We make inspection tools and sell them through specialist dealers. Their customers want a small guarded camera drone that flies indoors, inside dry tanks and under roofs, and also shoots usable film.

1. Passes level through a round 300 mm hatch, ready to fly. No taller than 200 mm with the lamp upright, for our carrying case.
2. Take-off mass at most 900 g, with battery and lamp.
3. Runs on the pack our dealers stock: six cells, 22.2 V, 1200 mAh, 82 × 36 × 40 mm, about 200 g, XT60 plug. The plug takes a 40 N push.
4. At least 4 minutes in hover, and thrust of at least twice the weight.
5. Carries the dealers' digital camera (19 mm wide, M2 side screws 16 mm apart) and its video unit (32.5 mm square, 15 mm high, M2 holes 25.5 mm square). No propeller or guard may show in a picture 150° wide.
6. Carries an LED panel of 72 × 41 × 10 mm, 26 g, with its own cell. It is aimed by hand, without tools, at least 45° up and down.
7. Propellers guarded towards walls. It should touch a flat wall at 1.5 m/s and fly on.
8. Survives a hard landing that puts 500 N on its underside.
9. Dry, dusty air, 0 to 35 °C. No rain.
10. A dealer replaces a broken guard with hand tools and no soldering.
11. 200 a year. Complete factory cost near €550, with at most €1,500 of tooling in all.

We have lathes, mills, a router, a press brake and several kinds of 3D printer. Regular suppliers do laser cutting, moulding, casting, anodising, gaskets, springs and circuit board assembly.

**Design reasoning**

Sizes are in mm. x points to the craft's left, y to the rear, and z up from the floor.

## What the hatch and the landing ask
The pieces add up to about 840 g without cables or the parts on the two boards, above my opening budget of 680 g, so I size for 840 g. Hover then takes 0.84 × 9.81 / 4 = 2.1 N a rotor.

A 500 N landing decelerates the craft at 500 / 0.84 = 595 m/s². A corner with motor and guard weighs about 84 g and pulls its arm down with 50 N.

## Fitting four propellers through 300 mm
The body is 33 wide and stands between the propellers, 3 from their tips.

| Layout | Opening needed | Result |
|---|---|---|
| 86 propellers, closed rings clear of the body | 289 | 5 a side is too little for a pilot |
| 100 propellers, open outer guards | 297 | almost touches |
| 86 propellers, open outer guards | 263.5 | 18 a side; chosen |

Open guards let front and rear motors stand 90 apart, with 4 between the tips. Motors sit at x ±62.5, y ±45. Each guard spans 135.5° between its end posts, and its ring runs 6.25 outside the tips.

## Pack below, lamp above
A pack on the roof would compete with lamp and antennas, and the craft would need legs. Below, the pack is the landing foot, on a skid plate that moves with it. Strap, skid plate, pack, pad, carrier, gap and main plate take 1 + 2 + 40 + 3 + 2 + 6 + 6 = 60. Posts of 38.5 and a 2.5 top plate bring the roof to 101. The leaning capacitor comes within about 3 of that plate.

The lamp hinge is at z 119. With the panel's long side level the craft is 180 high. Upright, the same 76 × 46.5 holder would reach 119 + 14 + 76 = 209 and miss the limit.

The pack can be strapped from fully forward to 60 further back. The rear place is for flight: by estimate it brings the centre of mass within 1 of the rotors' centre.

## Leading 500 N past a thin carrier
On its four corner spacers alone, 138 apart, even a solid 33 × 2 carrier would see about 10,660 N mm with the pack in its flight place, on a section modulus of 22 mm³: 485 MPa. Six more spacers therefore stand above the pad's two rails and lead the blow into the main plate. By estimate one carries 170 N at most: 170 / 12.8 mm² = 13 MPa at its chamfered ends.

The arms are 13 × 6. The guard puts the corner's centre of mass about 13 outside the motor, so in that landing 50 N × 70 / 78 mm³ gives 45 MPa at the root. A 4 mm plate would see 101 MPa and sag 3.4 times as far.

## Plates that the price allows

| Sheet | For | Against |
|---|---|---|
| Carbon laminate | stiffest and strongest | costs far more; conducts, and shades antennas |
| Aluminium | tough | heavier; conducts, and shades antennas |
| Phenolic laminate | cheap, insulating, lets radio through | weakest in a bump |
| Glass-epoxy laminate | strong, insulating, lets radio through | heavier and dearer than phenolic |

Phenolic wins on cost and radio for the top plate and the carrier. Guards of it would break against a wall at about 1 m/s, by estimate, and arms of it would hardly outlast them. Main plate and guard tiers are therefore glass-epoxy, which adds 54 g.

I take glass-epoxy at 340 MPa and 24 GPa, and phenolic at 100 MPa and 7 GPa. Glass-epoxy then takes up (340² / 24) / (100² / 7) = 3.4 times the energy before it breaks. The 1 m/s is for 780 g, so even at 900 g the limit rises to √(3.4 × 780 / 900) = 1.7 m/s.

The tooling limit rules out moulds.

| Pieces | Material | Process and what it asks |
|---|---|---|
| Main plate, guard tiers, skid plate | glass-epoxy laminate (FR4) | routed; flat outlines, rounded inside corners; the skid plate's lower edge is rounded to spare the straps |
| Top plate, carrier | phenolic laminate | routed; flat outlines, rounded inside corners |
| Posts, spacers, cup washers | aluminium 6061-T6 | turned, anodised |
| Camera cradle, hinge base, antenna mount, capacitor saddle, plug holder | PA12 | powder printed; no supports, 0.2 extra in clearance holes |
| Lamp holder | PETG | filament printed face down, so layers run along the fingers |
| Two controllers | FR4 | etched and populated, six layers |
| Battery pad | rubber | cut from self-adhesive sheet |

## Guards in three flat tiers
The 6 mm lower tier has a hub that shares the motor's screws. A bare 2.5 mm arc follows near blade height, then a 2.5 mm upper tier with short spokes. M3 posts of 5 diameter join them. Each tier is flat, so one shape serves all four corners with two turned over.

## Rotors
Each propeller sits directly on a bought outrunner giving 3.7 mN m an ampere.

| | Needed | Available |
|---|---|---|
| Hover, about 5.4 A | 20 mN m | 40 rated |
| Full thrust, 16 A | 59 mN m | 60 peak |

By estimate a rotor lifts 6 N at 16 A. Two 684 bearings guide the shaft, and an M2 end screw holds it against the lift: 6 N / 2.07 mm² = 3 MPa. At the 40,000 rpm limit a blade pulls about 110 N on 9 mm², or 12 MPa.

## Camera and lamp
One printed bumper grips the front posts by slit sleeves and surrounds the lens. The guards reach only about 3 ahead of the lens and start 57 to its side, some 86° off its axis.

The lamp uses action-camera fingers and an M5 thumbscrew. It tilts 54° each way before the fingers meet the fork's floor. At that angle 40 g, 37 from the axis, needs 0.012 N m. A 30 N clamp on four faces at 5 mean radius gives about 0.12 N m at a friction of 0.2.

## Power and leads
Full throttle draws 4 × 16 A × 0.7 = 45 A through a plug that takes 60 A in short bursts. The motor leads lie tied flat on the arms, 2.2 below the turning ring. The craft's battery leads pass a tongue on the plug holder, and the pack's are only about 65 long, so that no loop reaches a propeller. The receiver's lead passes on the inner side of a stack screw for the same reason.

## Assembly and a broken guard
Stack screws go into the main plate first. Each guard cage is built up to its upper posts, then screwed on together with its motor. Receiver, capacitor saddle, carrier, video unit and boards follow, then the nose and the closed top. Motor direction is tested before propellers and upper tiers go on. Lamp, pad, pack and skid plate come last.

To change a guard, the dealer removes three upper screws and four motor screws, and the cage drops off. The motor stays on its leads.

## Check against the brief

One change asked for below, the longer guard arcs, is still missing from the model that follows, and it holds up its release.

| Need | Verdict |
|---|---|
| 300 hatch, 200 high | met: 263.5 and 180 |
| 900 g | to be tested: about 840 g, with glass-epoxy main plate and guard tiers and an 11 g skid plate; that leaves only 60 g for cables, board parts and longer guard arcs; weigh the first craft |
| Pack, 40 N plug push | pack fits; about 8 MPa nominal at the holder's eye; to be tested |
| 4 min hover | to be tested: 148 W at the shafts, 70% efficiency and 13 W of electronics give about 5.7 min from 80% of the pack at 840 g, and about 5 at 900 g, where the shafts need 164 W |
| Twice the weight | to be tested: 24 N against 8.2 N, or 8.8 N at 900 g |
| Camera, video unit, clear 150° picture | met: side screws 16 apart and holes 25.5 square, as asked; guards lie about 86° off axis, and the picture ends at 75° |
| LED panel, ±45° by hand | met: pocket 72.4 × 41.7, ±54° |
| Wall at 1.5 m/s | to be tested: the glass-epoxy guards are estimated to break at about 1.7 m/s, which is a thin margin; a wall test at 1.5 m/s must show that guards and arms hold; aimed fully down, the lamp stands 13 ahead of the guards and strikes first, so the test must also show that its hinge gives way unharmed, or the hinge has to move back |
| 500 N landing | to be tested: up to about 86 MPa estimated at a carrier notch |
| Dry, dusty, 0 to 35 °C | to be tested: motors are unsealed, so run them in dust; measure the speed controller's heat in hover at 35 °C, and the hover time at 0 °C |
| Guard change | met: seven screws with a 2 mm hex key, no soldering |
| Cost and tooling | not costed, and the glass-epoxy sheet adds to it; served by phenolic for the other plates, shared tiers, printing and bought motors; both must be added up for 200 a year, against €550 and €1,500, before release |

Other trade-offs:
- The craft lands on its lithium pack. A stone could pierce a cell and start a fire, so a skid plate of 2 mm glass-epoxy lies between pack and straps. Whether 2 mm is enough has to be tested at 500 N on a sharp edge; a thicker plate adds to the height, where 20 are left.
- A pipe thinner than about 40 can pass between nose and guard to the blades, and a wider one between the two rear guards. A struck blade can drop the craft on someone: the guard arcs must run on towards the body, and how far they can go clear of nose and leads, also while a cage drops off, has to be worked out.
- The speed controller needs the propellers' draught and must not run at full load in still air. Its chip pinout and part ratings must be checked against data sheets before ordering.
- The motor supply has no fuse; pulling the plug is the only full isolation. A short in the leads could start a fire, so this stays open: whether a fuse that carries the 45 A can go into the battery lead has to be worked out.

design.py (build123d, millimetres) builds the pieces and their assembly, and ends with product, the parts list, where each made piece names the folder of its shop programs. Its other words: bodies: what moves as one, the first standing still; joins: how the copies of a body hold; joints: a tree, each at 0 in the pose drawn; holds_by: the pair that keeps a setting, or hand, or load; flexible: thin and springy; cables: drawn only; order: each copy with the way it comes from, and how far; show: about six seconds of the product at work; in_place: wound, tied or threaded where it sits; yearly: how many are made in a year; spec: the ratings, loads, sizes and flows of such a product; drives: what moves each axis; tools: tool points with their payload; balances: it walks, flies, swims or balances. Part 1 of 2:

FILE: design.py
"""Guarded inspection and cinema quadcopter with a tilting lamp. The nose points to -y, the craft's left is +x."""

from math import atan2, cos, degrees, hypot, radians, sin, tan

from build123d import *


# Rotor pattern and guards
MOTOR_X, MOTOR_Y = 62.5, 45
GUARD_R, RING_W, SPOKE_W = 52, 5.5, 5
POST_ANGLES = (93, 33.5, -42.5)  # about the rear left motor, from +x
LOWER_T, TIER_T = 6, 2.5
LOWER_BRACE, UPPER_BRACE = (23.5, 26), (25, 28)  # inner and outer radius
PAD_D, SHAFT_RELIEF_D = 28, 9
POST_D, LOWER_POST_L, UPPER_POST_L, BODY_POST_L = 5, 29, 20, 38.5
POST_THREAD_L = 9.5
STUD_L = 16
EDGE_BREAK, SMALL_BREAK = 0.3, 0.2
CORNER_R = 1.5  # inside corners of routed plates
M2_CLEAR, M3_CLEAR, M5_CLEAR, M2_CORE, M3_CORE = 2.2, 3.2, 5.2, 1.6, 2.5
PRINT_PLAY = 0.2  # more on each printed clearance hole
TAPPING_D, TAPPING_CLEAR, TAPPING_PILOT = 2.2, 2.4, 1.7

# Body plates
BODY_W, BODY_L, BODY_CORNER_R = 33, 145, 3
FRAME_T, TOP_T, CARRIER_T = 6, 2.5, 2
ARM_W, ARM_ROOT_R = 13, 5
BODY_POST_X, BODY_POST_Y = 13.5, 69
CARRIER_GAP = 6
# The windows leave a bridge each for the receiver and the capacitor's saddle
FRAME_WINDOWS = ((0, 17, 20), (28.5, 18, 21), (60.5, 16, 16), (-29, 16, 26), (-60, 18, 18))  # y, width, length
# Three pairs of middle spacers lead a landing of 500 N from the pack straight into the main plate. They stand clear of the straps in both places of the pack,
# and the carrier is solid between the first two pairs, where the blow comes in
MIDDLE_SPACER_X, MIDDLE_SPACER_YS = 12.5, (-22.5, 3.5, 33.5)
CARRIER_WINDOWS = ((-47, 17, 30), (19, 14, 20), (50, 17, 24))
KEY_NOTCH = 4  # in the carrier's edges, for a straight driver on each stack screw
WINDOW_R = 4
TOP_SLOT = (28, 5, 42)  # y, width, length
CABLE_SLOT = (-24.5, 8, 25)
CUP_D, CUP_H = 8, 2.5
CSK_D, M2_CSK_D = 6.72, 4.48  # ISO 10642 M3 and M2

# Battery: it stands fully forward. For flight it is strapped on 60 further back, with its end at the notches of the pad, which centres the mass on the rotors;
# each strap is then threaded two bays further back between the carrier's spacers
BATTERY_W, BATTERY_H, BATTERY_FRONT, BATTERY_R = 36, 40, -77, 2.5
BATTERY_L = 82
CAP_SEAM_AT, SEAM_W = 1, 0.3
WRAP_T, CELL_COUNT, CELL_L, LEAD_EXIT = 0.5, 6, 72, (78, 6)  # the leads leave the left side, from the front and the middle
STRAP_W, STRAP_T, STRAP_YS = 18, 1, (-43, -10)
BUCKLE_Z, BUCKLE_H, BUCKLE_WIRE, STRAP_TAIL_X = 15, 7, 1.5, 5  # the tail laps 40 mm
BUCKLE_X = BATTERY_W / 2 + STRAP_T + BUCKLE_WIRE / 2
PAD_T, PAD_NOTCH = 3, (7, 7.5)  # solid rubber: a landing of 500 N squeezes it 0.6 at most, under half the gap to the corner screws' heads
PAD_WINDOW = (17, 124)  # the pack bears on two rails, in line with the spacers
SKID_T, SKID_EDGE_R = 2, 1  # it keeps stones off the cells, and moves with the pack
BALANCE_PLUG, BALANCE_PITCH, BALANCE_EXIT, BALANCE_AT = (19.8, 4.1, 7.8), 2.5, (-7, 14), (-5, 6)  # JST XH, seven ways
PLUG_W, PLUG_H, PLUG_L, PLUG_MATE, PLUG_PITCH, PLUG_CUP = 15.6, 8, 16, 7, 7.2, (4.5, 4)  # XT60
PLUG_GRIP, SHRINK_T, SHRINK_NECK = (11, 6, 0.3), 0.5, 2  # the recess in each wide face, and the heat-shrink sleeves on the solder cups
PLUG_AT = (38, 60, 46)  # the mouth of the craft's plug: finger and thumb draw the other half straight out, 12 from the pack and 10 from a strap
FLANGE_W, FLANGE_T, FLANGE_PITCH = 27, 2, 21.5
BEAM_W, EYE_BORE, WEB_BACK = 10, POST_D + PRINT_PLAY, 8  # the plug's holder: a beam on both rear spacers, deepened by a web at the nearer one
YOKE_T, YOKE_H, KNEE_X, YOKE_BLEND = 7, 13, 17.5, 4
TONGUE_W, TONGUE_T, GUIDE_X, GUIDE_Y, GUIDE_D = 15, 2.5, 3.5, 84, 4  # its tongue keeps both leads below the propellers

# Heights above the floor
Z_SKID = STRAP_T
Z_BATTERY = Z_SKID + SKID_T
Z_CARRIER = Z_BATTERY + BATTERY_H + PAD_T
Z_FRAME = Z_CARRIER + CARRIER_T + CARRIER_GAP
Z_DECK = Z_FRAME + FRAME_T
Z_LOWER = Z_FRAME - LOWER_T
Z_MIDDLE = Z_FRAME + LOWER_POST_L
Z_UPPER = Z_MIDDLE + TIER_T + UPPER_POST_L
Z_TOP = Z_DECK + BODY_POST_L
Z_ROOF = Z_TOP + TOP_T
ARM_ANGLE = degrees(atan2(MOTOR_Y, MOTOR_X))

# Motor, bought complete and balanced; heights from the underside of its base
MOTOR_PCD = 16  # standard motor foot, four M3
FOOT_D, FOOT_H, SCALLOP_R, SCALLOP_AT = 21, 4, 5, 12.5
TUBE_D, TUBE_H, TUBE_BORE, SEAT_D = 11, 13.5, 8, 12.4
BEARING_BORE, BEARING_D, BEARING_W, INNER_RING_D = 4, 9, 4, 5.6  # 684
STATOR_D, STATOR_H, STATOR_Z, TEETH = 22, 6, 6.5, 12
YOKE_D, TOOTH_W, SHOE_T, SLOT_GAP = 13.6, 1.6, 0.7, 1.4
COIL_BUILD, COIL_END, TAIL_AT, TAIL_D = 0.9, 1.5, 9.2, 1.2
MAGNETS, MAGNET_ARC, MAGNET_H, AIR_GAP = 14, 21, 7, 0.25
BELL_D, FLUX_ID, FLUX_Z, FLUX_H = 27.5, 25.7, 4.5, 9.5
SPIGOT_H, BELL_BORE, BELL_CEILING, COMB_H, COMB_ARC = 1, 23.4, 15, 1.5, 4.4  # a comb on the bell spaces the magnets
BELL_RIM, BELL_TOP, BELL_CROWN_D, BELL_CHAMFER = 15.8, 18.5, 12, 0.6
VENTS, VENT_ANGLE, VENT_OUTER, VENT_ARCH_R, VENT_ARCH_AT, VENT_R = 4, 37, 11.6, 9, 15.5, 0.8
PRESS, GLUE_GAP = 0.01, 0.04
JOURNAL_D = BEARING_BORE - 0.01  # the shaft slides in its bearings, so that the bell lifts off once the end screw is out
SHAFT_D, SHAFT_TOP, THREAD_LEAD_IN, SHAFT_BORE = 5, 33, 0.6, 2.5  # standard M5 propeller seat
COLLAR_D, COLLAR_STEP, THREAD_L = 6.5, 0.5, 11
SHIM_T, END_PLAY, END_HEAD_H, END_SCREW_L, END_THREAD_L = 0.2, 0.05, 1.2, 4, 5  # M2 end screw
Z_SHAFT_END = -SHIM_T - END_PLAY

# Propeller, bought balanced
PROP_D, BLADES, HUB_D, HUB_H, HUB_BORE = 86, 8, 12, 5.5, 5.1
# Radius, width, rise, thickness, edge. The blade thins outward: at 40,000 rpm it pulls 110 N on a root of 9 mm2
BLADE_ROWS = ((5, 3, 2.4, 3.4, 2), (12, 6.4, 3.9, 1.6, 0.4), (20, 9.6, 3.9, 0.95, 0.25), (31, 11.6, 3.3, 0.7, 0.2), (44, 9.6, 2, 0.5, 0.2))
BLADE_Z, BLADE_CAMBER, BLADE_ROOT_R = 2.8, 0.04, 0.5

# Board stack
STACK_PITCH, BOARD_T, BOARD_HOLE, BOARD_CORNER_R = 30.5, 1.6, 4, 3  # standard 30.5 mm stack
ESC_W, ESC_L, FC_W = 46, 46, 38
GROMMET_D, GROMMET_FOOT, GROMMET_HEAD, NUT_H = 6, 5, 2, 2.4
GROMMET_H = GROMMET_FOOT + BOARD_T + GROMMET_HEAD
Z_ESC = Z_DECK + NUT_H + GROMMET_FOOT
Z_FC = Z_ESC + GROMMET_H
PHASE_PAD_X, PHASE_PAD_YS = 21, (2, 6, 10)
POWER_PAD_X, POWER_PAD_Y = 7, 20
STACK_PLUG_X, VIDEO_PLUG_X = 5, -6  # JST SH sockets
RADIO_LEAD_X, RADIO_LEAD_R, RADIO_LEAD_DROP = -9.8, 8, 2.7  # the receiver's lead between the boards: its line, its bend, and how far under the upper board
POWER_WIRE_D, PHASE_WIRE_D, CORE_D = 3.2, 2.3, 0.8  # 14, 18 and 28 AWG in silicone
TIE_Y, TIE_LEAD_X, TIE_W, TIE_T, TIE_HEAD = 61, 9.3, 2.5, 1, (4.5, 4.5, 3.5)  # strain relief of the battery leads
ARM_TIE_AT = 26  # from the motor; it holds the three leads flat on the arm, 2.2 under the turning ring
CAP_D, CAP_L, CAP_TILT, CAP_Y, CAP_Z = 18, 33, 27, 34, 72.5
CAP_LEAD_D, CAP_LEAD_PITCH, CAP_LEAD_L, CAP_WIRE_D, CAP_HOLE = 0.8, 7.5, 1.5, 1.6, 1
SADDLE_Y, SADDLE_W, SADDLE_L, SADDLE_H, SADDLE_PITCH, SADDLE_PILOT_L = 45.5, 13, 12, 12, 7, 7.5

# Video unit and receiver
VIDEO_Y, VIDEO_W, VIDEO_H, VIDEO_PITCH = -46.5, 32.5, 13, 25.5  # standard 25.5 mm pattern, M2
VIDEO_SPACER_D, VIDEO_SPACER_L = 4, 9.5
VIDEO_LID_T, VIDEO_SINK, PLUG_COVER, COVER_BEVEL = 2.5, 2, (11, 11, 2), 1.5
Z_VIDEO = Z_DECK + VIDEO_SPACER_L
RECEIVER = (12, 19, 3.5)

# Camera, sizes from the middle of its four screws
CAMERA_Y, CAMERA_Z = -81, 74.5
CAMERA_W, CAMERA_H, CAMERA_R, CAMERA_FRONT, CAMERA_BACK, CAMERA_SCREW_Z = 19, 22, 2, -4, 8, 8  # standard 19 mm camera
BARREL_D, LENS_D, LENS_FRONT, LENS_T, PUPIL_D = 17, 14, -15.4, 1.5, 4
BEZEL_D, BEZEL_R, BEZEL_FRONT, BEZEL_T, BEZEL_WINDOW, BEZEL_SLOT = 24, 4, -16.4, 3.2, 17, 1.4
SHROUD_ROWS = ((12, 34.2, 24, 1, -2.5), (0, 30.6, 26.6, 4.5, -0.6), (-9, 29.4, 29.4, 11, -0.4), (-17, 30, 31, 14.9, -0.5))  # y, width, height, corner, rise
CAMERA_PLAY, ROOF_END, FLOOR_END = 0.25, 2, -2
SLEEVE_D, SLEEVE_H = 7.6, 24
SLEEVE_BORE, SLIT_W = POST_D - 0.2, 0.8  # the sleeves are slit behind and spring on the posts
CHEEK_T, RECESS_D = 2.2, 4.6
PETAL_BORE, DISH_DEPTH, NOTCH_W, NOTCH_DEPTH, NOTCH_ANGLE = 26, 4, 2.6, 2.5, 42

# Lamp and its hinge: action-camera standard, 3 mm fingers in 3.2 mm gaps, M5
HINGE_Y, HINGE_Z, LAMP_LEAN, LAMP_TILT = -60, 119, 2, 54
FINGER_T, FINGER_GAP, FINGER_R, CHEEK_FINGER_T = 3, 3.2, 7, 4
FORK_HALF = FINGER_T / 2 + FINGER_GAP + CHEEK_FINGER_T
LOOP_L, LOOP_H, LOOP_Y, LOOP_WALL, LOOP_W = 28.5, 12.5, 3, 2.8, 3.6
FORK_ROOT_L, FORK_ROOT_Y, SLOT_FLOOR = 19, 1.5, 13.5
LEG_BLEND, LEG_EDGE, BELLY_R, RAMP_L, FLANK_ANGLES = 5, 0.8, 2, 3.5, (6, 22)
EAR_D, EAR_T, RIM_END = 6.5, 2, 11
BASE_SCREW_X, BASE_SCREW_Y, M2_AF, M2_NUT_H = 5.5, 7, 4, 1.6
BOSS_D, BOSS_H, M5_AF = 13.4, 1.4, 8
NUT_POCKET, NUT_GRIP, NUT_PLAY, LEAD_IN = 2.5, 0.1, 0.3, 0.4  # the dome nut is pressed into its hexagon
HOLDER_W, HOLDER_H, HOLDER_D, HOLDER_RIM, HOLDER_LIP, HOLDER_RISE = 76, 46.5, 14, 3, 2, 14
HOLDER_WALL, HOLDER_FLOOR, LAMP_PLAY, LAMP_D, BARB, BARB_RUN, BARB_L = 1.8, 3, 0.2, 10, 1.3, 0.2, 16
POCKET_W, POCKET_H = HOLDER_W - 2 * HOLDER_WALL, HOLDER_H - HOLDER_WALL - HOLDER_FLOOR
POCKET_Z = HOLDER_RISE + HOLDER_FLOOR + POCKET_H / 2
LAMP_W, LAMP_H = POCKET_W - 2 * LAMP_PLAY, POCKET_H - 2 * LAMP_PLAY
LAMP_WALL, DIFFUSER_T, LED_BOARD_T, LED_BOARD_AT, LAMP_CELL = 1.2, 1, 0.8, 3.6, (48, 30, 4)
KNOB_NECK_D, KNOB_NECK_L, KNOB_D, KNOB_L, THUMBSCREW_L = 10, 14, 16.5, 27, 20
SCOOP_R, SCOOP_DEPTH, SCOOP_AT = 7, 4, 25

# Antennas
MOUNT_X, MOUNT_Y, MOUNT_H = 12, -16.5, 6
MOUNT_BAR = ((2, 5), (9, -2), (14.5, 3), (5, 11.5))  # half of the chevron, from the line of the screws
ANTENNA_FOOT, ANTENNA_SPLAY, ANTENNA_RISE = (3, 5.5, 3), 37, 45
SOCKET_D, SOCKET_L = 6.5, 11
SOCKET_BORE, SOCKET_FLOOR, COAX_WAY = 3.6, 2.5, 2.7  # the way passes a U.FL plug
STALK_D, ANTENNA_L, RADOME_D, RADOME_L = 3.2, 52, 12.5, 16
FLUTE_W, FLUTE_DEPTH, FLUTE_L, FLUTE_ANGLE = 1, 0.5, 10, 160  # two flutes run down the cap

ON_FLOOR = (Align.CENTER, Align.CENTER, Align.MIN)
HANGING = (Align.CENTER, Align.CENTER, Align.MAX)


def polar(r, angle):
    return r * cos(radians(angle)), r * sin(radians(angle))


def four(x, y):
    return [(x, -y), (-x, -y), (-x, y), (x, y)]


def turned(profile):
    """The half section, in (radius, z), of a piece that is round about z."""
    return Face(Wire.make_polygon([(r, 0, z) for r, z in profile]))


def sector(inner, outer, start, end):
    """A flat piece of a ring between two angles."""
    middle = (start + end) / 2
    rims = [Edge.make_three_point_arc(*(polar(r, a) for a in (start, middle, end))) for r in (inner, outer)]
    return Face(Wire([*rims, *(Edge.make_line(polar(inner, a), polar(outer, a)) for a in (start, end))]))


def inside_corners(face):
    """The corners of a flat outline that a cutter leaves round."""
    corners = []
    for vertex in face.vertices():
        here = Vector(vertex)
        ways = [e.tangent_at(0) if (e @ 0 - here).length < 1e-4 else -e.tangent_at(1) for e in face.edges() if min((e @ t - here).length for t in (0, 1)) < 1e-4]
        if len(ways) == 2 and (ways[0] + ways[1]).length > 0.05 and not face.is_inside(here + (ways[0] + ways[1]).normalized() * 0.05):
            corners.append(vertex)
    return corners



BODY_POSTS = four(BODY_POST_X, BODY_POST_Y)
MIDDLE_SPACERS = [(side * MIDDLE_SPACER_X, y) for y in MIDDLE_SPACER_YS for side in (1, -1)]
STACK_HOLES = four(STACK_PITCH / 2, STACK_PITCH / 2)
VIDEO_HOLES = [(x, VIDEO_Y + y) for x, y in four(VIDEO_PITCH / 2, VIDEO_PITCH / 2)]
CAP_HOLES = [(side * CAP_LEAD_PITCH / 2, POWER_PAD_Y) for side in (1, -1)]
SADDLE_HOLES = [(side * SADDLE_PITCH / 2, SADDLE_Y) for side in (1, -1)]
MOUNT_HOLES = [(side * MOUNT_X, MOUNT_Y) for side in (1, -1)]
BASE_HOLES = [(side * BASE_SCREW_X, HINGE_Y + BASE_SCREW_Y) for side in (1, -1)]
MOTORS = four(MOTOR_X, MOTOR_Y)
MOTOR_HOLES = [polar(MOTOR_PCD / 2, ARM_ANGLE + 45 + 90 * k) for k in range(4)]
GUARD_POSTS = [polar(GUARD_R, angle) for angle in POST_ANGLES]


def at_corner(motor, point):
    """A point given about the rear left motor, mirrored to any of the four."""
    return motor[0] + point[0] * motor[0] / MOTOR_X, motor[1] + point[1] * motor[1] / MOTOR_Y


def make_main_plate():
    with BuildPart() as plate:
        with BuildSketch() as outline:
            RectangleRounded(BODY_W, BODY_L, BODY_CORNER_R)
            for angle in (ARM_ANGLE, -ARM_ANGLE):
                Rectangle(2 * hypot(MOTOR_X, MOTOR_Y), ARM_W, rotation=angle)
            with Locations(*MOTORS):
                Circle(PAD_D / 2)
            fillet(inside_corners(outline.face()), ARM_ROOT_R)
            for y, width, length in FRAME_WINDOWS:
                with Locations((0, y)):
                    RectangleRounded(width, length, WINDOW_R, mode=Mode.SUBTRACT)
        extrude(amount=FRAME_T)
        with Locations(*MOTORS):
            Hole(SHAFT_RELIEF_D / 2)
        with Locations(*BODY_POSTS, *STACK_HOLES, *(at_corner(motor, hole) for motor in MOTORS for hole in MOTOR_HOLES)):
            Hole(M3_CLEAR / 2)
        with Locations(*VIDEO_HOLES, *MIDDLE_SPACERS):
            Hole(M2_CLEAR / 2)
        with Locations(*SADDLE_HOLES):
            Hole(TAPPING_CLEAR / 2)
    return plate.part


def guard_outline(spokes_from, brace=None, hub=False):
    """One tier of a guard: the ring, cut off flush with the end spokes, with its spokes, inner brace and hub."""
    first, last = POST_ANGLES[-1], POST_ANGLES[0]
    outer = GUARD_R + RING_W / 2
    with BuildSketch() as tier:
        add(sector(GUARD_R - RING_W / 2, outer, first, last))
        for angle in POST_ANGLES:
            with Locations(Location(polar(spokes_from, angle), angle)):
                Rectangle(outer, SPOKE_W, align=(Align.MIN, Align.CENTER))
        if brace:
            add(sector(*brace, first, last))
        if hub:
            Circle(PAD_D / 2)
        else:
            Circle(brace[0] if brace else GUARD_R - RING_W / 2, mode=Mode.SUBTRACT)
        Circle(outer, mode=Mode.INTERSECT)
        if brace:
            fillet(inside_corners(tier.face()), CORNER_R)
    return tier.sketch


def make_lower_guard():
    with BuildPart() as guard:
        extrude(guard_outline(0, LOWER_BRACE, hub=True), LOWER_T, dir=(0, 0, 1))
        Hole(SHAFT_RELIEF_D / 2)
        with Locations(*GUARD_POSTS, *MOTOR_HOLES):
            Hole(M3_CLEAR / 2)
    return guard.part


def make_middle_guard():
    with BuildPart() as guard:
        extrude(guard_outline(GUARD_R - RING_W), TIER_T, dir=(0, 0, 1))
        with Locations(*GUARD_POSTS):
            Hole(M3_CLEAR / 2)
    return guard.part


def make_upper_guard():
    with BuildPart() as guard:
        extrude(guard_outline(UPPER_BRACE[0] - SPOKE_W, UPPER_BRACE), TIER_T, dir=(0, 0, 1))
        with Locations(*GUARD_POSTS):
            Hole(M3_CLEAR / 2)
    return guard.part


def make_top_plate():
    with BuildPart() as plate:
        with BuildSketch():
            RectangleRounded(BODY_W, BODY_L, BODY_CORNER_R)
            for y, width, length in (TOP_SLOT, CABLE_SLOT):
                with Locations((0, y)):
                    RectangleRounded(width, length, CORNER_R, mode=Mode.SUBTRACT)
        extrude(amount=TOP_T)
        with Locations(*BODY_POSTS, *MOUNT_HOLES):
            Hole(M3_CLEAR / 2)
        with Locations(*BASE_HOLES):
            Hole(M2_CLEAR / 2)
    return plate.part


def make_battery_carrier():
    """Its countersunk face, here the upper one, is turned to the pack: the heads of the middle screws lie flush, under the pad."""
    with BuildPart() as plate:
        with BuildSketch():
            RectangleRounded(BODY_W, BODY_L, BODY_CORNER_R)
            for y, width, length in CARRIER_WINDOWS:
                with Locations((0, y)):
                    RectangleRounded(width, length, WINDOW_R, mode=Mode.SUBTRACT)
            for x, y in STACK_HOLES:
                SlotCenterPoint((2 * x, y), (x, y), KEY_NOTCH, mode=Mode.SUBTRACT)
        extrude(amount=CARRIER_T)
        with Locations(*BODY_POSTS):
            Hole(M3_CLEAR / 2)
        with Locations(*((x, y, CARRIER_T) for x, y in MIDDLE_SPACERS)):
            CounterSinkHole(M2_CLEAR / 2, M2_CSK_D / 2, counter_sink_angle=90)
    return plate.part


def make_battery_pad():
    """It covers the carrier from end to end, and is notched round the four screw heads at the corners."""
    with BuildPart() as pad:
        with BuildSketch():
            Rectangle(BODY_W, BODY_L)
            with Locations(*four(BODY_W / 2, BODY_L / 2)):
                RectangleRounded(2 * PAD_NOTCH[0], 2 * PAD_NOTCH[1], BODY_CORNER_R, mode=Mode.SUBTRACT)
            RectangleRounded(*PAD_WINDOW, WINDOW_R, mode=Mode.SUBTRACT)
        extrude(amount=PAD_T)
    return pad.part


def make_skid_plate():
    """It lies between the pack and the straps; its lower edge is rounded, so that it doesn't cut them."""
    with BuildPart() as plate:
        with BuildSketch():
            RectangleRounded(BATTERY_W, BATTERY_L, BATTERY_R)
        extrude(amount=SKID_T)
        fillet(plate.edges().group_by(Axis.Z)[0], SKID_EDGE_R)
    return plate.part


# ---- Posts, spacers and washers


def sleeve(outside, bore, length, edge=EDGE_BREAK):
    with BuildPart() as part:
        Cylinder(outside / 2, length, align=ON_FLOOR)
        if edge:
            chamfer(part.edges().filter_by(GeomType.CIRCLE), edge)
        if bore:
            Hole(bore / 2)
    return part.part


def tapped_post(length):
    """A round post, drilled right through to save weight, and tapped M3 at each end."""
    with BuildPart() as post:
        add(sleeve(POST_D, M3_CORE, length))
        with Locations((0, 0, 0), (0, 0, length - POST_THREAD_L)):
            Cylinder(1.5, POST_THREAD_L, align=ON_FLOOR, mode=Mode.SUBTRACT)  # M3
    return post.part


def make_lower_post():
    return tapped_post(LOWER_POST_L)


def make_body_post():
    return tapped_post(BODY_POST_L)


def make_upper_post():
    return sleeve(POST_D, 3, UPPER_POST_L)  # M3 right through


def make_carrier_spacer():
    return sleeve(POST_D, M3_CLEAR, CARRIER_GAP, SMALL_BREAK)


def make_middle_spacer():
    return sleeve(POST_D, M2_CLEAR, CARRIER_GAP, SMALL_BREAK)


def make_video_spacer():
    return sleeve(VIDEO_SPACER_D, 2, VIDEO_SPACER_L)  # M2 right through


def make_cup_washer():
    with BuildPart() as washer:
        add(sleeve(CUP_D, 0, CUP_H))
        with Locations((0, 0, CUP_H)):
            CounterSinkHole(M3_CLEAR / 2, CSK_D / 2, counter_sink_angle=90)
    return washer.part


# ---- Motor


def make_motor_base():
    with BuildPart() as base:
        with BuildSketch():
            Circle(FOOT_D / 2)
            with PolarLocations(SCALLOP_AT, 4):
                Circle(SCALLOP_R, mode=Mode.SUBTRACT)
        extrude(amount=FOOT_H)
        Cylinder(SEAT_D / 2, STATOR_Z, align=ON_FLOOR)
        Cylinder(TUBE_D / 2, TUBE_H, align=ON_FLOOR)
        Hole(TUBE_BORE / 2)
        with Locations((0, 0, 0), (0, 0, TUBE_H - BEARING_W)):
            Cylinder(BEARING_D / 2, BEARING_W, align=ON_FLOOR, mode=Mode.SUBTRACT)
        mouths = [e for e in base.edges().filter_by(GeomType.CIRCLE) if e.is_closed and e.radius > BEARING_D / 2 - 0.1 and e.arc_center.Z in (0, TUBE_H)]
        chamfer(mouths, EDGE_BREAK)
        with PolarLocations(MOTOR_PCD / 2, 4, 45):
            Hole(1.5)  # M3
    return base.part


def make_stator_core():
    with BuildPart() as core:
        with BuildSketch():
            Circle(STATOR_D / 2)
            Circle(STATOR_D / 2 - SHOE_T, mode=Mode.SUBTRACT)
            with PolarLocations(STATOR_D / 2, TEETH, 180 / TEETH):
                Rectangle(3 * SHOE_T, SLOT_GAP, mode=Mode.SUBTRACT)
            with PolarLocations(0, TEETH):
                Rectangle((STATOR_D - SHOE_T) / 2, TOOTH_W, align=(Align.MIN, Align.CENTER))
            Circle(YOKE_D / 2)
            Circle((TUBE_D + GLUE_GAP) / 2, mode=Mode.SUBTRACT)
        extrude(amount=STATOR_H)
    return core.part


def make_winding():
    """Twelve coils round the teeth, linked by the ring of their end wires, from which three tails go down to the leads."""
    inner, outer = YOKE_D / 2 + 0.1, STATOR_D / 2 - SHOE_T - 0.2
    with BuildPart() as coil:
        with BuildSketch(Plane.YZ.offset(inner)):
            with Locations((0, STATOR_H / 2)):
                RectangleRounded(TOOTH_W + 2 * COIL_BUILD, STATOR_H + 2 * COIL_END, COIL_END)
                Rectangle(TOOTH_W, STATOR_H, mode=Mode.SUBTRACT)
        extrude(amount=outer - inner)
    with BuildPart() as winding:
        with PolarLocations(0, TEETH):
            add(coil.part)
        revolve(turned([(TAIL_AT - 0.4, -1.2), (TAIL_AT + 0.7, -1.2), (TAIL_AT + 0.7, -0.4), (TAIL_AT - 0.4, -0.4)]), Axis.Z)
        with Locations((-TAIL_AT, 0, -0.8)), GridLocations(0, PHASE_WIRE_D, 1, 3):
            Cylinder(TAIL_D / 2, STATOR_Z - 0.8 - TAIL_D / 2, align=HANGING)
    return winding.part


def make_bell():
    rim, spigot, seat = BELL_D / 2, (FLUX_ID + PRESS) / 2, FLUX_Z + FLUX_H
    with BuildPart() as bell:
        revolve(turned([
            (SHAFT_D / 2, BELL_CEILING), (BELL_BORE / 2, BELL_CEILING), (BELL_BORE / 2, seat - SPIGOT_H), (spigot - SMALL_BREAK, seat - SPIGOT_H),
            (spigot, seat - SPIGOT_H + SMALL_BREAK), (spigot, seat), (rim, seat), (rim, BELL_RIM - BELL_CHAMFER), (rim - BELL_CHAMFER, BELL_RIM),
            (BELL_CROWN_D / 2, BELL_TOP), (SHAFT_D / 2, BELL_TOP)]), Axis.Z)
        with BuildSketch() as vents:
            with PolarLocations(VENT_ARCH_AT, VENTS, VENT_ANGLE):
                Circle(VENT_ARCH_R)
            Circle(VENT_OUTER, mode=Mode.INTERSECT)
            fillet([v for v in vents.vertices() if abs(hypot(v.X, v.Y) - VENT_OUTER) < 0.01], VENT_R)
        extrude(amount=BELL_TOP, mode=Mode.SUBTRACT)
        with BuildSketch(Plane.XY.offset(seat - SPIGOT_H)):
            with PolarLocations(0, MAGNETS, 180 / MAGNETS):
                add(sector(BELL_BORE / 2 + 0.1, spigot - EDGE_BREAK, -COMB_ARC / 2, COMB_ARC / 2))
        extrude(amount=COMB_H, dir=(0, 0, -1))
    return bell.part


def make_flux_ring():
    return sleeve(BELL_D, FLUX_ID, FLUX_H, SMALL_BREAK)


def make_magnet():
    with BuildPart() as magnet:
        extrude(sector(STATOR_D / 2 + AIR_GAP, (FLUX_ID - GLUE_GAP) / 2, -MAGNET_ARC / 2, MAGNET_ARC / 2), MAGNET_H, dir=(0, 0, 1))
    return magnet.part


def make_shaft():
    journal, seat = JOURNAL_D / 2, (SHAFT_D + PRESS) / 2
    with BuildPart() as shaft:
        revolve(turned([
            (0, Z_SHAFT_END), (journal - SMALL_BREAK, Z_SHAFT_END), (journal, Z_SHAFT_END + SMALL_BREAK), (journal, TUBE_H), (INNER_RING_D / 2, TUBE_H),
            (INNER_RING_D / 2, TUBE_H + COLLAR_STEP), (COLLAR_D / 2, TUBE_H + COLLAR_STEP), (COLLAR_D / 2, BELL_CEILING), (seat, BELL_CEILING),
            (seat, BELL_TOP - EDGE_BREAK), (SHAFT_D / 2, BELL_TOP), (SHAFT_D / 2, SHAFT_TOP - THREAD_LEAD_IN), (SHAFT_D / 2 - THREAD_LEAD_IN, SHAFT_TOP), (0, SHAFT_TOP)]), Axis.Z)
        with Locations((0, 0, SHAFT_TOP)):
            Hole(SHAFT_BORE / 2, SHAFT_TOP - BELL_CEILING)
        with Locations((0, 0, Z_SHAFT_END)):
            Cylinder(1, END_THREAD_L, align=ON_FLOOR, mode=Mode.SUBTRACT)  # M2
    return shaft.part


def make_bearing_inner():
    return sleeve(INNER_RING_D, BEARING_BORE, BEARING_W, 0)


def make_bearing_outer():
    return sleeve(BEARING_D, INNER_RING_D + 0.3, BEARING_W)


def make_shim():
    return sleeve(INNER_RING_D, BEARING_BORE + 0.1, SHIM_T, 0)


def make_end_screw():
    return socket_screw([(0, END_HEAD_H), (INNER_RING_D / 2, END_HEAD_H), (INNER_RING_D / 2, 0), *shank(2, END_SCREW_L)], 1.5, END_HEAD_H, 1)


# ---- Propellers


def blade_section(radius, width, rise, thickness, land, hand):
    """A cambered section across the blade; the leading edge is the high one. hand 1 turns anticlockwise seen from above."""
    def point(across, up):
        return radius, hand * across * width / 2, BLADE_Z + across * rise / 2 + up

    camber = BLADE_CAMBER * width
    back = Edge.make_three_point_arc(point(-1, land / 2), point(0, camber + thickness / 2), point(1, land / 2))
    face = Edge.make_three_point_arc(point(1, -land / 2), point(0, camber - thickness / 2), point(-1, -land / 2))
    return Face(Wire([back, Edge.make_line(back @ 1, face @ 0), face, Edge.make_line(face @ 1, back @ 0)]))


def propeller(hand):
    with BuildPart() as blade:
        loft([blade_section(*row, hand) for row in BLADE_ROWS])
        Cylinder(PROP_D / 2, HUB_H, align=ON_FLOOR, mode=Mode.INTERSECT)
    with BuildPart() as part:
        Cone(HUB_D / 2, HUB_D / 2 - HUB_H * tan(radians(1)), HUB_H, align=ON_FLOOR)
        with PolarLocations(0, BLADES):
            add(blade.part)
        roots = [e for e in part.edges() if all(abs(hypot(p.X, p.Y) - HUB_D / 2) < 0.12 and 0.3 < p.Z < HUB_H - 0.3 for p in (e @ 0, e @ 0.5, e @ 1))]
        fillet(roots, BLADE_ROOT_R)
        Hole(HUB_BORE / 2)
    return part.part


def make_propeller_cw():
    return propeller(-1)


def make_propeller_ccw():
    return propeller(1)


# ---- Camera


def make_camera_cradle():
    """One bumper from the sleeves on the front posts to the four petals; the camera goes in from the front."""
    half, post_y, deck, front = CAMERA_W / 2 + CAMERA_PLAY, -BODY_POST_Y - CAMERA_Y, Z_DECK - CAMERA_Z, SHROUD_ROWS[-1][0]
    posts = [(side * BODY_POST_X, post_y, deck) for side in (1, -1)]
    with BuildPart() as cradle:
        for y, width, height, corner, rise in SHROUD_ROWS:
            with BuildSketch(Plane.XZ.offset(-y)):
                with Locations((0, rise)):
                    RectangleRounded(width, height, corner)
        loft()
        with Locations((0, FLOOR_END, deck)):  # it clears the main plate
            Box(2 * BODY_W, BODY_W, FRAME_T, align=(Align.CENTER, Align.MIN, Align.MAX), mode=Mode.SUBTRACT)
        with Locations(*posts):
            Cylinder(SLEEVE_D / 2, SLEEVE_H, align=ON_FLOOR)
            Hole(SLEEVE_BORE / 2)
            Box(SLIT_W, SLEEVE_D, SLEEVE_H, align=(Align.CENTER, Align.MIN, Align.MIN), mode=Mode.SUBTRACT)
        with BuildSketch(Plane.XZ):
            RectangleRounded(2 * half, CAMERA_H + 2 * CAMERA_PLAY, CAMERA_R + CAMERA_PLAY)
        extrude(amount=BODY_W, both=True, mode=Mode.SUBTRACT)
        for end, way in ((ROOF_END, Align.MIN), (FLOOR_END, Align.MAX)):
            with Locations((0, end, 0)):
                Box(2 * half, BODY_W, BODY_W, align=(Align.CENTER, Align.MIN, way), mode=Mode.SUBTRACT)
        with BuildSketch(Plane.XZ.offset(-front)):
            Circle(PETAL_BORE / 2)
        extrude(amount=-DISH_DEPTH, mode=Mode.SUBTRACT)
        with BuildSketch(Plane.XZ.offset(-front)):
            for angle in (NOTCH_ANGLE, -NOTCH_ANGLE):
                Rectangle(2 * BODY_W, NOTCH_W, rotation=angle)
        extrude(amount=-NOTCH_DEPTH, mode=Mode.SUBTRACT)
        for d, start in ((M2_CLEAR + PRINT_PLAY, 0), (RECESS_D, half + CHEEK_T)):
            for side in (1, -1):
                with BuildSketch(Plane.YZ.offset(side * start)):
                    with GridLocations(0, 2 * CAMERA_SCREW_Z, 1, 2):
                        Circle(d / 2)
                extrude(amount=side * BODY_W, mode=Mode.SUBTRACT)
    return cradle.part


def make_camera():
    with BuildPart() as camera:
        with BuildSketch(Plane.XZ.offset(-CAMERA_BACK)):
            RectangleRounded(CAMERA_W, CAMERA_H, CAMERA_R)
        extrude(amount=CAMERA_BACK - CAMERA_FRONT)
        with BuildSketch(Plane.XZ):
            Circle(BARREL_D / 2)
        extrude(amount=-BEZEL_FRONT - BEZEL_T)
        with BuildSketch(Plane.XZ.offset(-BEZEL_FRONT)) as bezel:
            Circle(BEZEL_D / 2)
            Rectangle(CAMERA_W, BEZEL_D + 1, mode=Mode.INTERSECT)
            fillet(bezel.vertices(), BEZEL_R)
        extrude(amount=-BEZEL_T)
        with BuildSketch(Plane.XZ.offset(-BEZEL_FRONT)):
            Circle(BEZEL_WINDOW / 2)
            for angle in (90, 270):
                SlotArc(Edge.make_three_point_arc(*(polar((BEZEL_D + BEZEL_WINDOW) / 4, angle + 27 * k) for k in (-1, 0, 1))), BEZEL_SLOT)
        extrude(amount=BEZEL_FRONT - LENS_FRONT, mode=Mode.SUBTRACT)
        with BuildSketch(Plane.XZ.offset(-LENS_FRONT)):
            Circle(LENS_D / 2)
        extrude(amount=-LENS_T, mode=Mode.SUBTRACT)
        with Locations(Plane.YZ.offset(CAMERA_W / 2), Plane.ZY.offset(CAMERA_W / 2).rotated((90, 0, 0))):
            with Locations((0, CAMERA_SCREW_Z), (0, -CAMERA_SCREW_Z)):
                Hole(1, 4)  # M2
    return camera.part


def make_camera_lens():
    with BuildPart() as lens:
        with BuildSketch(Plane.XZ.offset(-LENS_FRONT)):
            Circle((LENS_D - GLUE_GAP) / 2)
        extrude(amount=-LENS_T)
        with BuildSketch(Plane.XZ.offset(-LENS_FRONT)):
            Circle(PUPIL_D / 2)
        extrude(amount=-EDGE_BREAK, mode=Mode.SUBTRACT)
    return lens.part


# ---- Lamp


def fork_side(legs):
    """The fork as seen from the side, alone or blended into the loop of two legs."""
    axis_z, root_z = HINGE_Z - Z_ROOF, LOOP_H - LOOP_WALL
    with BuildSketch() as side:
        with BuildLine():
            front, rear = (FORK_ROOT_Y - FORK_ROOT_L / 2, root_z), (FORK_ROOT_Y + FORK_ROOT_L / 2, root_z)
            crown = CenterArc((0, axis_z), FINGER_R, FLANK_ANGLES[1], 180 - sum(FLANK_ANGLES))
            Polyline(crown @ 1, front, rear, crown @ 0)
        make_face()
        if not legs:
            fillet(side.vertices().group_by(Axis.Y)[0], BELLY_R)
        if legs:
            with Locations((LOOP_Y, LOOP_H / 2)):
                SlotOverall(LOOP_L, LOOP_H)
            offset(amount=LEG_BLEND)
            offset(amount=-LEG_BLEND)
            with Locations((LOOP_Y, LOOP_H / 2)):
                SlotOverall(LOOP_L - 2 * LOOP_WALL, LOOP_H - 2 * LOOP_WALL, mode=Mode.SUBTRACT)
    return side.sketch


def make_hinge_base():
    """Three fingers on four C-shaped legs; the origin lies on the top plate, under the hinge."""
    axis_z, ear_y, toe = HINGE_Z - Z_ROOF, -BODY_POST_Y - HINGE_Y, FORK_ROOT_Y - FORK_ROOT_L / 2 + 1
    cheek, root = fork_side(legs=True), fork_side(legs=False)
    with BuildPart() as base:
        with BuildSketch(Plane.YZ.offset(FORK_HALF)):
            add(cheek)
        extrude(amount=-LOOP_W)
        chamfer(base.faces().sort_by(Axis.X)[-1].outer_wire().edges(), LEG_EDGE)
        mirror(about=Plane.YZ)
        with BuildSketch(Plane.YZ):  # the root of the fingers, and the floor with its ramp
            add(root)
            Polygon((toe - RAMP_L, 0), (RIM_END, 0), (RIM_END, LOOP_WALL), (toe, LOOP_WALL), (toe - RAMP_L, 1), align=None)
        extrude(amount=FORK_HALF - LOOP_W, both=True)
        with BuildSketch():  # ears, and a rim that runs out along each leg
            Polygon((FORK_HALF - LOOP_W, ear_y + 1), (BODY_POST_X, ear_y - 1), (BODY_POST_X + 2, ear_y + 2), (FORK_HALF + 1, RIM_END), (FORK_HALF - LOOP_W, RIM_END), align=None)
            with Locations((BODY_POST_X, ear_y)):
                Circle(EAR_D / 2)
            mirror(about=Plane.YZ)
        extrude(amount=EAR_T)
        for start in (FINGER_T / 2, -FINGER_T / 2 - FINGER_GAP):
            with BuildSketch(Plane.YZ.offset(start)):
                with Locations((0, axis_z)):
                    Circle(FINGER_R + 0.3)
                with Locations((0, SLOT_FLOOR)):
                    Rectangle(LOOP_L, LOOP_L, align=(Align.CENTER, Align.MIN))
            extrude(amount=FINGER_GAP, mode=Mode.SUBTRACT)
        with Locations(Location((FORK_HALF - LEG_EDGE, 0, axis_z), (0, 90, 0))):
            Cone(BOSS_D / 2, BOSS_D / 2 - 1, BOSS_H + LEG_EDGE, align=ON_FLOOR)
        for more, depth, taper in ((0, BOSS_H + NUT_POCKET, 0), (LEAD_IN, LEAD_IN, 45)):
            with BuildSketch(Plane.YZ.offset(FORK_HALF + BOSS_H)):
                with Locations((0, axis_z)):
                    RegularPolygon((M5_AF - NUT_GRIP) / 2 + more, 6, major_radius=False)
            extrude(amount=-depth, taper=taper, mode=Mode.SUBTRACT)
        with Locations(Location((0, 0, axis_z), (0, 90, 0))):
            Hole((M5_CLEAR + PRINT_PLAY) / 2)
        with Locations((BODY_POST_X, ear_y), (-BODY_POST_X, ear_y)):
            Hole((M3_CLEAR + PRINT_PLAY) / 2)
        with Locations(*((x, y - HINGE_Y) for x, y in BASE_HOLES)):
            Cylinder((M2_CLEAR + PRINT_PLAY) / 2, LOOP_WALL, align=ON_FLOOR, mode=Mode.SUBTRACT)
        with BuildSketch(Plane.XY.offset(LOOP_WALL)):
            with Locations(*((x, y - HINGE_Y) for x, y in BASE_HOLES)):
                RegularPolygon((M2_AF + NUT_PLAY) / 2, 6, major_radius=False)
        extrude(amount=-M2_NUT_H, mode=Mode.SUBTRACT)
    return base.part


def make_lamp_holder():
    """The origin lies on the hinge; the lamp goes in from behind, past two barbs with square catches."""
    back, eye = HOLDER_LIP + LAMP_D - HOLDER_D / 2 - LAMP_PLAY * BARB_RUN / BARB, (M5_CLEAR + PRINT_PLAY) / 2
    with BuildPart() as holder:
        with BuildSketch(Plane.XZ):
            with Locations((0, HOLDER_RISE + HOLDER_H / 2)):
                RectangleRounded(HOLDER_W, HOLDER_H, 0.8)
                Rectangle(HOLDER_W - 2 * HOLDER_RIM, HOLDER_H - 2 * HOLDER_RIM, mode=Mode.SUBTRACT)
        extrude(amount=HOLDER_D / 2, both=True)
        with Locations((0, HOLDER_LIP, POCKET_Z)):
            Box(POCKET_W, HOLDER_D, POCKET_H, mode=Mode.SUBTRACT)
        with BuildSketch(Plane.YZ):
            for side in (1, -1):
                wall, tip = POCKET_Z + side * POCKET_H / 2, POCKET_Z + side * (POCKET_H / 2 - BARB)
                Polygon(*[(back, wall), (back + BARB_RUN, tip), (HOLDER_D / 2, wall)][::side], align=None)
        extrude(amount=BARB_L / 2, both=True)
        for start in (FINGER_GAP - FINGER_T / 2 - 0.1, -FINGER_GAP - FINGER_T / 2 + 0.1):
            with BuildSketch(Plane.YZ.offset(start)):
                Circle(FINGER_R)
                Rectangle(2 * FINGER_R, HOLDER_RISE, align=(Align.CENTER, Align.MIN))
                Circle(eye, mode=Mode.SUBTRACT)
                Polygon((0, 0), polar(eye, -45), (eye / cos(radians(45)), 0), polar(eye, 45), align=None, mode=Mode.SUBTRACT)  # a gable, printed without support
            extrude(amount=FINGER_T)
    return holder.part


def slab(width, length, height, corner):
    with BuildPart() as part:
        with BuildSketch():
            RectangleRounded(width, length, corner)
        extrude(amount=height)
    return part.part


def make_lamp_diffuser():
    return slab(LAMP_W - 2 * LAMP_WALL, LAMP_H - 2 * LAMP_WALL, DIFFUSER_T, 0.2)


def make_lamp_shell():
    with BuildPart() as shell:
        add(slab(LAMP_W, LAMP_H, LAMP_D, 1))
        Box(LAMP_W - 2 * LAMP_WALL, LAMP_H - 2 * LAMP_WALL, LAMP_D - LAMP_WALL, align=ON_FLOOR, mode=Mode.SUBTRACT)
        with Locations((29, 8, LAMP_D)):  # the button
            Cylinder(3, 1, align=ON_FLOOR)
        with BuildSketch(Plane.XY.offset(LAMP_D)):  # the USB-C charging port
            with Locations((29, -7)):
                SlotOverall(9, 3.2, rotation=90)
        extrude(amount=-LAMP_WALL, mode=Mode.SUBTRACT)
    return shell.part


def make_lamp_board():
    with BuildPart() as board:
        Box(LAMP_W - 2 * LAMP_WALL, LAMP_H - 2 * LAMP_WALL, LED_BOARD_T, align=ON_FLOOR)
        with GridLocations(8, 7.5, 8, 5):
            Box(3.5, 2.8, 0.7, align=HANGING)
    return board.part


def make_lamp_cell():
    return slab(*LAMP_CELL, 2)


def make_thumbscrew():
    with BuildPart() as screw:
        revolve(turned([(0, -THUMBSCREW_L), (2, -THUMBSCREW_L), (2.5, 0.5 - THUMBSCREW_L), (2.5, 0), (KNOB_NECK_D / 2, 0), (KNOB_NECK_D / 2, KNOB_NECK_L),
                        (KNOB_D / 2 - 1, KNOB_NECK_L + 4), (KNOB_D / 2, KNOB_L - 3), (KNOB_D / 2 - 1, KNOB_L), (0, KNOB_L)]), Axis.Z)
        with Locations((0, 0, SCOOP_AT)):
            with PolarLocations(KNOB_D / 2 - SCOOP_DEPTH + SCOOP_R, 3, -90):
                Sphere(SCOOP_R, mode=Mode.SUBTRACT)
    return screw.part


# ---- Antennas


def antenna_plane(side):
    """On the antenna mount, with z along the antenna."""
    flat, up = polar(1, ANTENNA_RISE)
    back, out = polar(flat, ANTENNA_SPLAY)
    return Plane((side * ANTENNA_FOOT[0], *ANTENNA_FOOT[1:]), z_dir=(side * out, back, up))


def make_antenna_mount():
    with BuildPart() as mount:
        with BuildSketch():
            Polygon(*MOUNT_BAR, *((-x, y) for x, y in reversed(MOUNT_BAR)), align=None)
            with Locations((MOUNT_X, 0), (-MOUNT_X, 0)):
                Circle(CUP_D / 2 + 0.2)
        extrude(amount=MOUNT_H)
        with Locations(antenna_plane(1), antenna_plane(-1)):
            with Locations((0, 0, SOCKET_FLOOR)):
                Cylinder(SOCKET_D / 2, SOCKET_L - SOCKET_FLOOR, align=ON_FLOOR)
                Cylinder(SOCKET_BORE / 2, SOCKET_L, align=ON_FLOOR, mode=Mode.SUBTRACT)
            Cylinder(COAX_WAY / 2, SOCKET_L, mode=Mode.SUBTRACT)
        with Locations((MOUNT_X, 0), (-MOUNT_X, 0)):
            Cylinder((M3_CLEAR + PRINT_PLAY) / 2, MOUNT_H, align=ON_FLOOR, mode=Mode.SUBTRACT)
    return mount.part


def make_antenna():
    neck, r = ANTENNA_L - RADOME_L, RADOME_D / 2
    with BuildPart() as antenna:
        revolve(turned([(0, SOCKET_FLOOR), (STALK_D / 2, SOCKET_FLOOR), (STALK_D / 2, neck - 2.5), (2.3, neck - 2.5), (2.3, neck), (r, neck), (r, neck + 3.6),
                        (r - 0.2, neck + 3.8), (r, neck + 4), (r, ANTENNA_L), (0, ANTENNA_L)]), Axis.Z)
        fillet([e for e in antenna.edges().filter_by(GeomType.CIRCLE) if e.radius > r - 0.1 and round(e.arc_center.Z, 1) in (neck, ANTENNA_L)], 1.2)
        with Locations((0, 0, ANTENNA_L)), PolarLocations(r, 2, FLUTE_ANGLE):
            Box(2 * FLUTE_DEPTH, FLUTE_W, FLUTE_L, align=HANGING, mode=Mode.SUBTRACT)
    return antenna.part


# ---- Electronics


def board(width, length):
    with BuildPart() as part:
        add(slab(width, length, BOARD_T, BOARD_CORNER_R))
        with Locations(*STACK_HOLES):
            Hole(BOARD_HOLE / 2)
    return part.part


def make_speed_controller():
    with BuildPart() as controller:
        add(board(ESC_W, ESC_L))
        with Locations(*CAP_HOLES):
            Hole(CAP_HOLE / 2)
    return controller.part


def make_flight_controller():
    return board(FC_W, FC_W)


def make_grommet():
    with BuildPart() as grommet:
        add(sleeve(GROMMET_D, 3, GROMMET_H, 0.5))
        with Locations((0, 0, GROMMET_FOOT)):
            add(sleeve(GROMMET_D + 1, BOARD_HOLE, BOARD_T, 0), mode=Mode.SUBTRACT)
    return grommet.part


CAP_PLANE = Plane((0, 0, 0), x_dir=(1, 0, 0), z_dir=(0, *polar(1, CAP_TILT)))

def make_capacitor():
    """The origin is the middle of its bung; its legs are cut short, and two stranded wires let the board float."""
    with BuildPart() as capacitor:
        with Locations(CAP_PLANE):
            Cylinder(CAP_D / 2, CAP_L, align=ON_FLOOR)
        fillet(capacitor.edges().filter_by(GeomType.CIRCLE), 1)
        with Locations(CAP_PLANE.offset(3)):
            Torus(CAP_D / 2 + 0.5, 1, mode=Mode.SUBTRACT)
        with Locations(CAP_PLANE), GridLocations(CAP_LEAD_PITCH, 0, 2, 1):
            Cylinder(CAP_LEAD_D / 2, CAP_LEAD_L, align=HANGING)
    return capacitor.part


def make_capacitor_saddle():
    with BuildPart() as saddle:
        add(slab(SADDLE_W, SADDLE_L, SADDLE_H, 2))
        with Locations(Location((0, CAP_Y - SADDLE_Y, CAP_Z - Z_DECK)) * CAP_PLANE.location):
            Cylinder((CAP_D + GLUE_GAP) / 2, 2 * CAP_L, mode=Mode.SUBTRACT)
        with Locations(*((x, 0) for x, _ in SADDLE_HOLES)):
            Cylinder(TAPPING_PILOT / 2, SADDLE_PILOT_L, align=ON_FLOOR, mode=Mode.SUBTRACT)
    return saddle.part


def make_video_unit():
    corners, cover_y = four(VIDEO_PITCH / 2, VIDEO_PITCH / 2), -VIDEO_W / 2 + 1.5
    with BuildPart() as unit:
        add(slab(VIDEO_W, VIDEO_W, VIDEO_H, 3.5))
        chamfer(unit.edges().group_by(Axis.Z)[-1], 0.6)
        with Locations((0, 0, VIDEO_H / 2 - 1)):  # cooling ribs in both sides
            with GridLocations(VIDEO_W, 2.4, 2, 8):
                Box(1.2, 1.1, VIDEO_H - 5, mode=Mode.SUBTRACT)
        with BuildSketch(Plane.XY.offset(VIDEO_H - VIDEO_LID_T)):  # the seam of the lid
            RectangleRounded(VIDEO_W + 2, VIDEO_W + 2, 3.5)
            RectangleRounded(VIDEO_W - 2 * SEAM_W, VIDEO_W - 2 * SEAM_W, 3.5 - SEAM_W, mode=Mode.SUBTRACT)
        extrude(amount=SEAM_W, mode=Mode.SUBTRACT)
        with Locations((0, cover_y, VIDEO_H)):  # the cover of the camera's plug, with its two screws
            add(slab(*PLUG_COVER, 1))
            with Locations((0, -2, PLUG_COVER[2])), GridLocations(PLUG_COVER[0] - 4, 0, 2, 1):
                CounterBoreHole(0.5, 1.2, 0.3, 1)
        with BuildSketch(Plane.YZ):  # the bevel on the cover's nose
            with Locations((cover_y - PLUG_COVER[1] / 2, VIDEO_H + PLUG_COVER[2])):
                RegularPolygon(COVER_BEVEL, 4)
        extrude(amount=PLUG_COVER[0] / 2, both=True, mode=Mode.SUBTRACT)
        with Locations(*((x, y, VIDEO_H) for x, y in corners)):
            CounterBoreHole(M2_CLEAR / 2, 2.1, VIDEO_SINK)
    return unit.part


def make_receiver():
    return slab(*RECEIVER, 1.5)


def make_battery_wrap():
    with BuildPart() as wrap:
        with BuildSketch(Plane.XZ):
            RectangleRounded(BATTERY_W, BATTERY_H, BATTERY_R)
        extrude(amount=-BATTERY_L)
        fillet([*wrap.edges().group_by(Axis.Y)[0], *wrap.edges().group_by(Axis.Y)[-1]], 0.8)
        with BuildSketch(Plane.XZ):  # the end cap is drawn in between the cells' edges
            RectangleRounded(BATTERY_W - 10, BATTERY_H - 11, 4)
        extrude(amount=-0.5, taper=60, mode=Mode.SUBTRACT)
        with BuildSketch(Plane.XZ.offset(-CAP_SEAM_AT)):  # the seam between end cap and sleeve
            Rectangle(BATTERY_W + 2, BATTERY_H + 2)
            RectangleRounded(BATTERY_W - 2 * SEAM_W, BATTERY_H - 2 * SEAM_W, BATTERY_R - SEAM_W, mode=Mode.SUBTRACT)
        extrude(amount=-SEAM_W, mode=Mode.SUBTRACT)
        with BuildSketch(Plane.XZ.offset(-2)):
            RectangleRounded(BATTERY_W - 2 * WRAP_T, BATTERY_H - 2 * WRAP_T, BATTERY_R - WRAP_T)
        extrude(amount=4 - BATTERY_L, mode=Mode.SUBTRACT)
        with BuildSketch(Plane.YZ.offset(BATTERY_W / 2)):  # where the leads come out
            with Locations(LEAD_EXIT):
                SlotOverall(8, 3.6, rotation=90)
        extrude(amount=-2, mode=Mode.SUBTRACT)
        with BuildSketch(Plane.XZ.offset(-BATTERY_L)):
            with Locations(BALANCE_EXIT):
                SlotOverall(9, 2)
        extrude(amount=3, mode=Mode.SUBTRACT)
    return wrap.part


CELL_T = (BATTERY_H - 2 * WRAP_T) / CELL_COUNT


def make_battery_cell():
    with BuildPart() as cell:
        with BuildSketch(Plane.XZ):
            RectangleRounded(BATTERY_W - 2 * WRAP_T, CELL_T - 0.4, BATTERY_R)
        extrude(amount=-CELL_L)
        with Locations((8, CELL_L, 0), (-8, CELL_L, 0)):
            Box(8, 8, 0.4)
    return cell.part


def make_battery_strap():
    """Round the skid plate, the pack and the carrier; on the left side it is sewn to the buckle's lower bar, and its tail is pulled back up round the upper one."""
    def loop(grow):
        with BuildSketch() as shape:
            side, top = BATTERY_W / 2 + grow, Z_CARRIER + CARRIER_T + grow
            Polygon((-side, Z_SKID - grow), (side, Z_SKID - grow), (side, top), (-side, top), align=None)
            fillet(shape.vertices().group_by(Axis.Y)[0], SKID_EDGE_R + grow)
            fillet(shape.vertices().group_by(Axis.Y)[-1], (BATTERY_W - BODY_W) / 2 + grow)
        return shape.sketch

    lap, outer, inner = loop(2 * STRAP_T), loop(STRAP_T), loop(0)
    bars = [(BUCKLE_X, BUCKLE_Z), (BUCKLE_X, BUCKLE_Z + BUCKLE_H)]
    with BuildPart() as strap:
        with BuildSketch(Plane.XZ):
            add(lap)
            with Locations((STRAP_TAIL_X, BATTERY_R + Z_BATTERY)):
                Rectangle(BATTERY_W, 2 * BATTERY_H, align=Align.MIN, mode=Mode.INTERSECT)
            add(outer)
            add(inner, mode=Mode.SUBTRACT)
            with Locations(bars[0]):
                Rectangle(2 * BUCKLE_H, BUCKLE_H, align=(Align.CENTER, Align.MIN), mode=Mode.SUBTRACT)
            with Locations(*bars):
                Circle(BUCKLE_WIRE / 2 + STRAP_T - 0.02)
                Circle(BUCKLE_WIRE / 2, mode=Mode.SUBTRACT)
        extrude(amount=STRAP_W / 2, both=True)
    return strap.part


def make_strap_buckle():
    with BuildPart() as buckle:
        with BuildSketch(Plane.YZ, mode=Mode.PRIVATE) as ring:
            RectangleRounded(STRAP_W + 3 * BUCKLE_WIRE, BUCKLE_H, 1.4 * BUCKLE_WIRE)
        with BuildSketch(Plane.XZ):
            with Locations((0, BUCKLE_H / 2)):
                Circle(BUCKLE_WIRE / 2)
        sweep(path=ring.sketch.face().outer_wire())
    return buckle.part


def make_balance_plug():
    with BuildPart() as plug:
        Box(*BALANCE_PLUG, align=ON_FLOOR)
        with GridLocations(BALANCE_PITCH, 0, CELL_COUNT + 1, 1):
            Box(1, 1, 5, align=ON_FLOOR, mode=Mode.SUBTRACT)
    return plug.part


def cable_tie(corners):
    """Drawn tight round a section that stands on z = 0; the head lies below."""
    with BuildSketch() as bundle:
        Polygon(*corners, align=None)
    with BuildPart() as tie:
        with BuildSketch(Plane.XZ):
            add(bundle.sketch)
            offset(amount=TIE_T)
            add(bundle.sketch, mode=Mode.SUBTRACT)
        extrude(amount=TIE_W / 2, both=True)
        with Locations(((corners[0][0] + corners[1][0]) / 2, 0, 0)):
            Box(*TIE_HEAD, align=HANGING)
    return tie.part


def make_cable_tie():
    """Round a side rail of the main plate and the battery lead that lies on it."""
    inner, outer, top = TIE_LEAD_X - POWER_WIRE_D / 2, BODY_W / 2, FRAME_T + POWER_WIRE_D
    return cable_tie([(inner, 0), (outer, 0), (outer, FRAME_T), (TIE_LEAD_X + 1, top), (inner, top)])


def make_arm_tie():
    """Round an arm and its motor's three leads."""
    arm, leads, top = ARM_W / 2, 1.3 * PHASE_WIRE_D, FRAME_T + PHASE_WIRE_D
    return cable_tie([(-arm, 0), (arm, 0), (arm, FRAME_T), (leads, top), (-leads, top), (-arm, FRAME_T)])


def plug_section(grow):
    """The chamfered side is the negative one."""
    with BuildSketch() as section:
        Rectangle(PLUG_W + 2 * grow, PLUG_H + 2 * grow)
        chamfer(section.vertices().group_by(Axis.X)[0], 2.5 + 0.6 * grow)
    return section.sketch


def make_power_plug():
    with BuildPart() as plug:
        with BuildSketch():
            SlotOverall(FLANGE_W, PLUG_H)
            with GridLocations(FLANGE_PITCH, 0, 2, 1):
                Circle(TAPPING_CLEAR / 2, mode=Mode.SUBTRACT)
        extrude(amount=FLANGE_T)
        extrude(plug_section(0), PLUG_L)
        extrude(plug_section(-0.9), PLUG_MATE, mode=Mode.SUBTRACT)
    return plug.part


def make_battery_plug():
    with BuildPart() as plug:
        extrude(plug_section(0), PLUG_MATE - PLUG_L)
        extrude(plug_section(-0.9), PLUG_MATE)
        with Locations((0, 0, PLUG_MATE - PLUG_L)), GridLocations(PLUG_PITCH, 0, 2, 1):
            Cylinder(PLUG_CUP[0] / 2, PLUG_CUP[1], align=HANGING)
        for side in (1, -1):
            with BuildSketch(Plane.XZ.offset(side * PLUG_H / 2)):
                with Locations((1, (PLUG_MATE - PLUG_L) / 2)):
                    RectangleRounded(*PLUG_GRIP[:2], 1)
            extrude(amount=-side * PLUG_GRIP[2], mode=Mode.SUBTRACT)
    return plug.part


def make_plug_sleeve():
    """Shrunk over a solder cup and down onto its lead."""
    cup, wire, end = PLUG_CUP[0] / 2, POWER_WIRE_D / 2, -PLUG_CUP[1] - SHRINK_NECK
    with BuildPart() as tube:
        revolve(turned([(cup, 0), (cup, -PLUG_CUP[1]), (wire, end), (wire + SHRINK_T, end), (cup + SHRINK_T, -PLUG_CUP[1]), (cup + SHRINK_T, 0)]), Axis.Z)
    return tube.part
